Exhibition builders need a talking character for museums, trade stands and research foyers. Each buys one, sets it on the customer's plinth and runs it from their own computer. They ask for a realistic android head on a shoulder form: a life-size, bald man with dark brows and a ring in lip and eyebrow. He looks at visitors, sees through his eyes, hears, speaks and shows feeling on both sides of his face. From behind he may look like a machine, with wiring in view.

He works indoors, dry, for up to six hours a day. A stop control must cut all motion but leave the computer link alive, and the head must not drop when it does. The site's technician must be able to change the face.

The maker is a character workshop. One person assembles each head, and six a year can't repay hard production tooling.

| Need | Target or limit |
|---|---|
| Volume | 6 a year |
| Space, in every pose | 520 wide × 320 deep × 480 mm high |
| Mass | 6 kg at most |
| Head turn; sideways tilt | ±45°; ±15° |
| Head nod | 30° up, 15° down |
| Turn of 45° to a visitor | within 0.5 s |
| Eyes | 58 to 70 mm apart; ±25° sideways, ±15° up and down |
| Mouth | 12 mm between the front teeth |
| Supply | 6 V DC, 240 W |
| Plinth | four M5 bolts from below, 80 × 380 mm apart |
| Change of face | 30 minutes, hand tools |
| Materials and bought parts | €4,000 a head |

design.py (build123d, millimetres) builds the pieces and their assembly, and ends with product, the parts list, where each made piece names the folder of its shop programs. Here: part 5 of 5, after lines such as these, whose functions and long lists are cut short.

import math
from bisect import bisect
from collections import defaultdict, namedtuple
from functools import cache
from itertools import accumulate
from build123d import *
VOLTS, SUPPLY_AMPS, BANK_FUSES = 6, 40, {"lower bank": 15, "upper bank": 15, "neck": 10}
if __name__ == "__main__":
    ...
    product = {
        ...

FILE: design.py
        "show": [{"move": {"neck turn": -42, "neck tilt": 9, "left eye yaw": -15, "right eye yaw": -15}, "seconds": 1.2},
                 {"move": {"left upper lid": 32, "right upper lid": 32, "left eye yaw": 0, "right eye yaw": 0}, "seconds": 0.3},
                 {"move": {"left upper lid": -8, "right upper lid": -8, "left brow": 4, "right brow": 4, "forehead": 4, "left smile horn": -70, "right smile horn": 70, "left lower lid": -8,
                           "right lower lid": -8}, "seconds": 0.4},
                 {"move": {"neck turn": -8, "neck tilt": 0, "neck nod": -10, "jaw": 9, "lower lip": 3, "eye pitch": 10, "left lower lid": 6, "right lower lid": 6, "left eye yaw": -20,
                           "right eye yaw": -20}, "seconds": 1.1},
                 {"move": {"neck turn": 5, "neck nod": 16, "jaw": 0, "lower lip": 0, "chin horn": 2, "eye pitch": -12, "left lower lid": 0, "right lower lid": 0, "left brow": -2, "right brow": 0,
                           "forehead": 0, "left smile horn": 0, "right smile horn": 0}, "seconds": 0.9},
                 {"move": {"neck turn": 30, "neck nod": 0, "neck tilt": -12, "chin horn": 0, "left eye yaw": 18, "right eye yaw": 18, "eye pitch": 18, "left lower lid": 13, "right lower lid": 13,
                           "left upper lid": 10, "right upper lid": 10, "left frown horn": -45, "right frown horn": 45}, "seconds": 1},
                 {"move": {"neck turn": 0, "neck tilt": 0, "left eye yaw": 0, "right eye yaw": 0, "eye pitch": 0, "left brow": 0, "left upper lid": 0, "right upper lid": 0, "left lower lid": 0,
                           "right lower lid": 0, "left frown horn": 0, "right frown horn": 0}, "seconds": 1.1}],
        "spec": {"grams": 5000, "volts": VOLTS, "watts": VOLTS * SUPPLY_AMPS}}
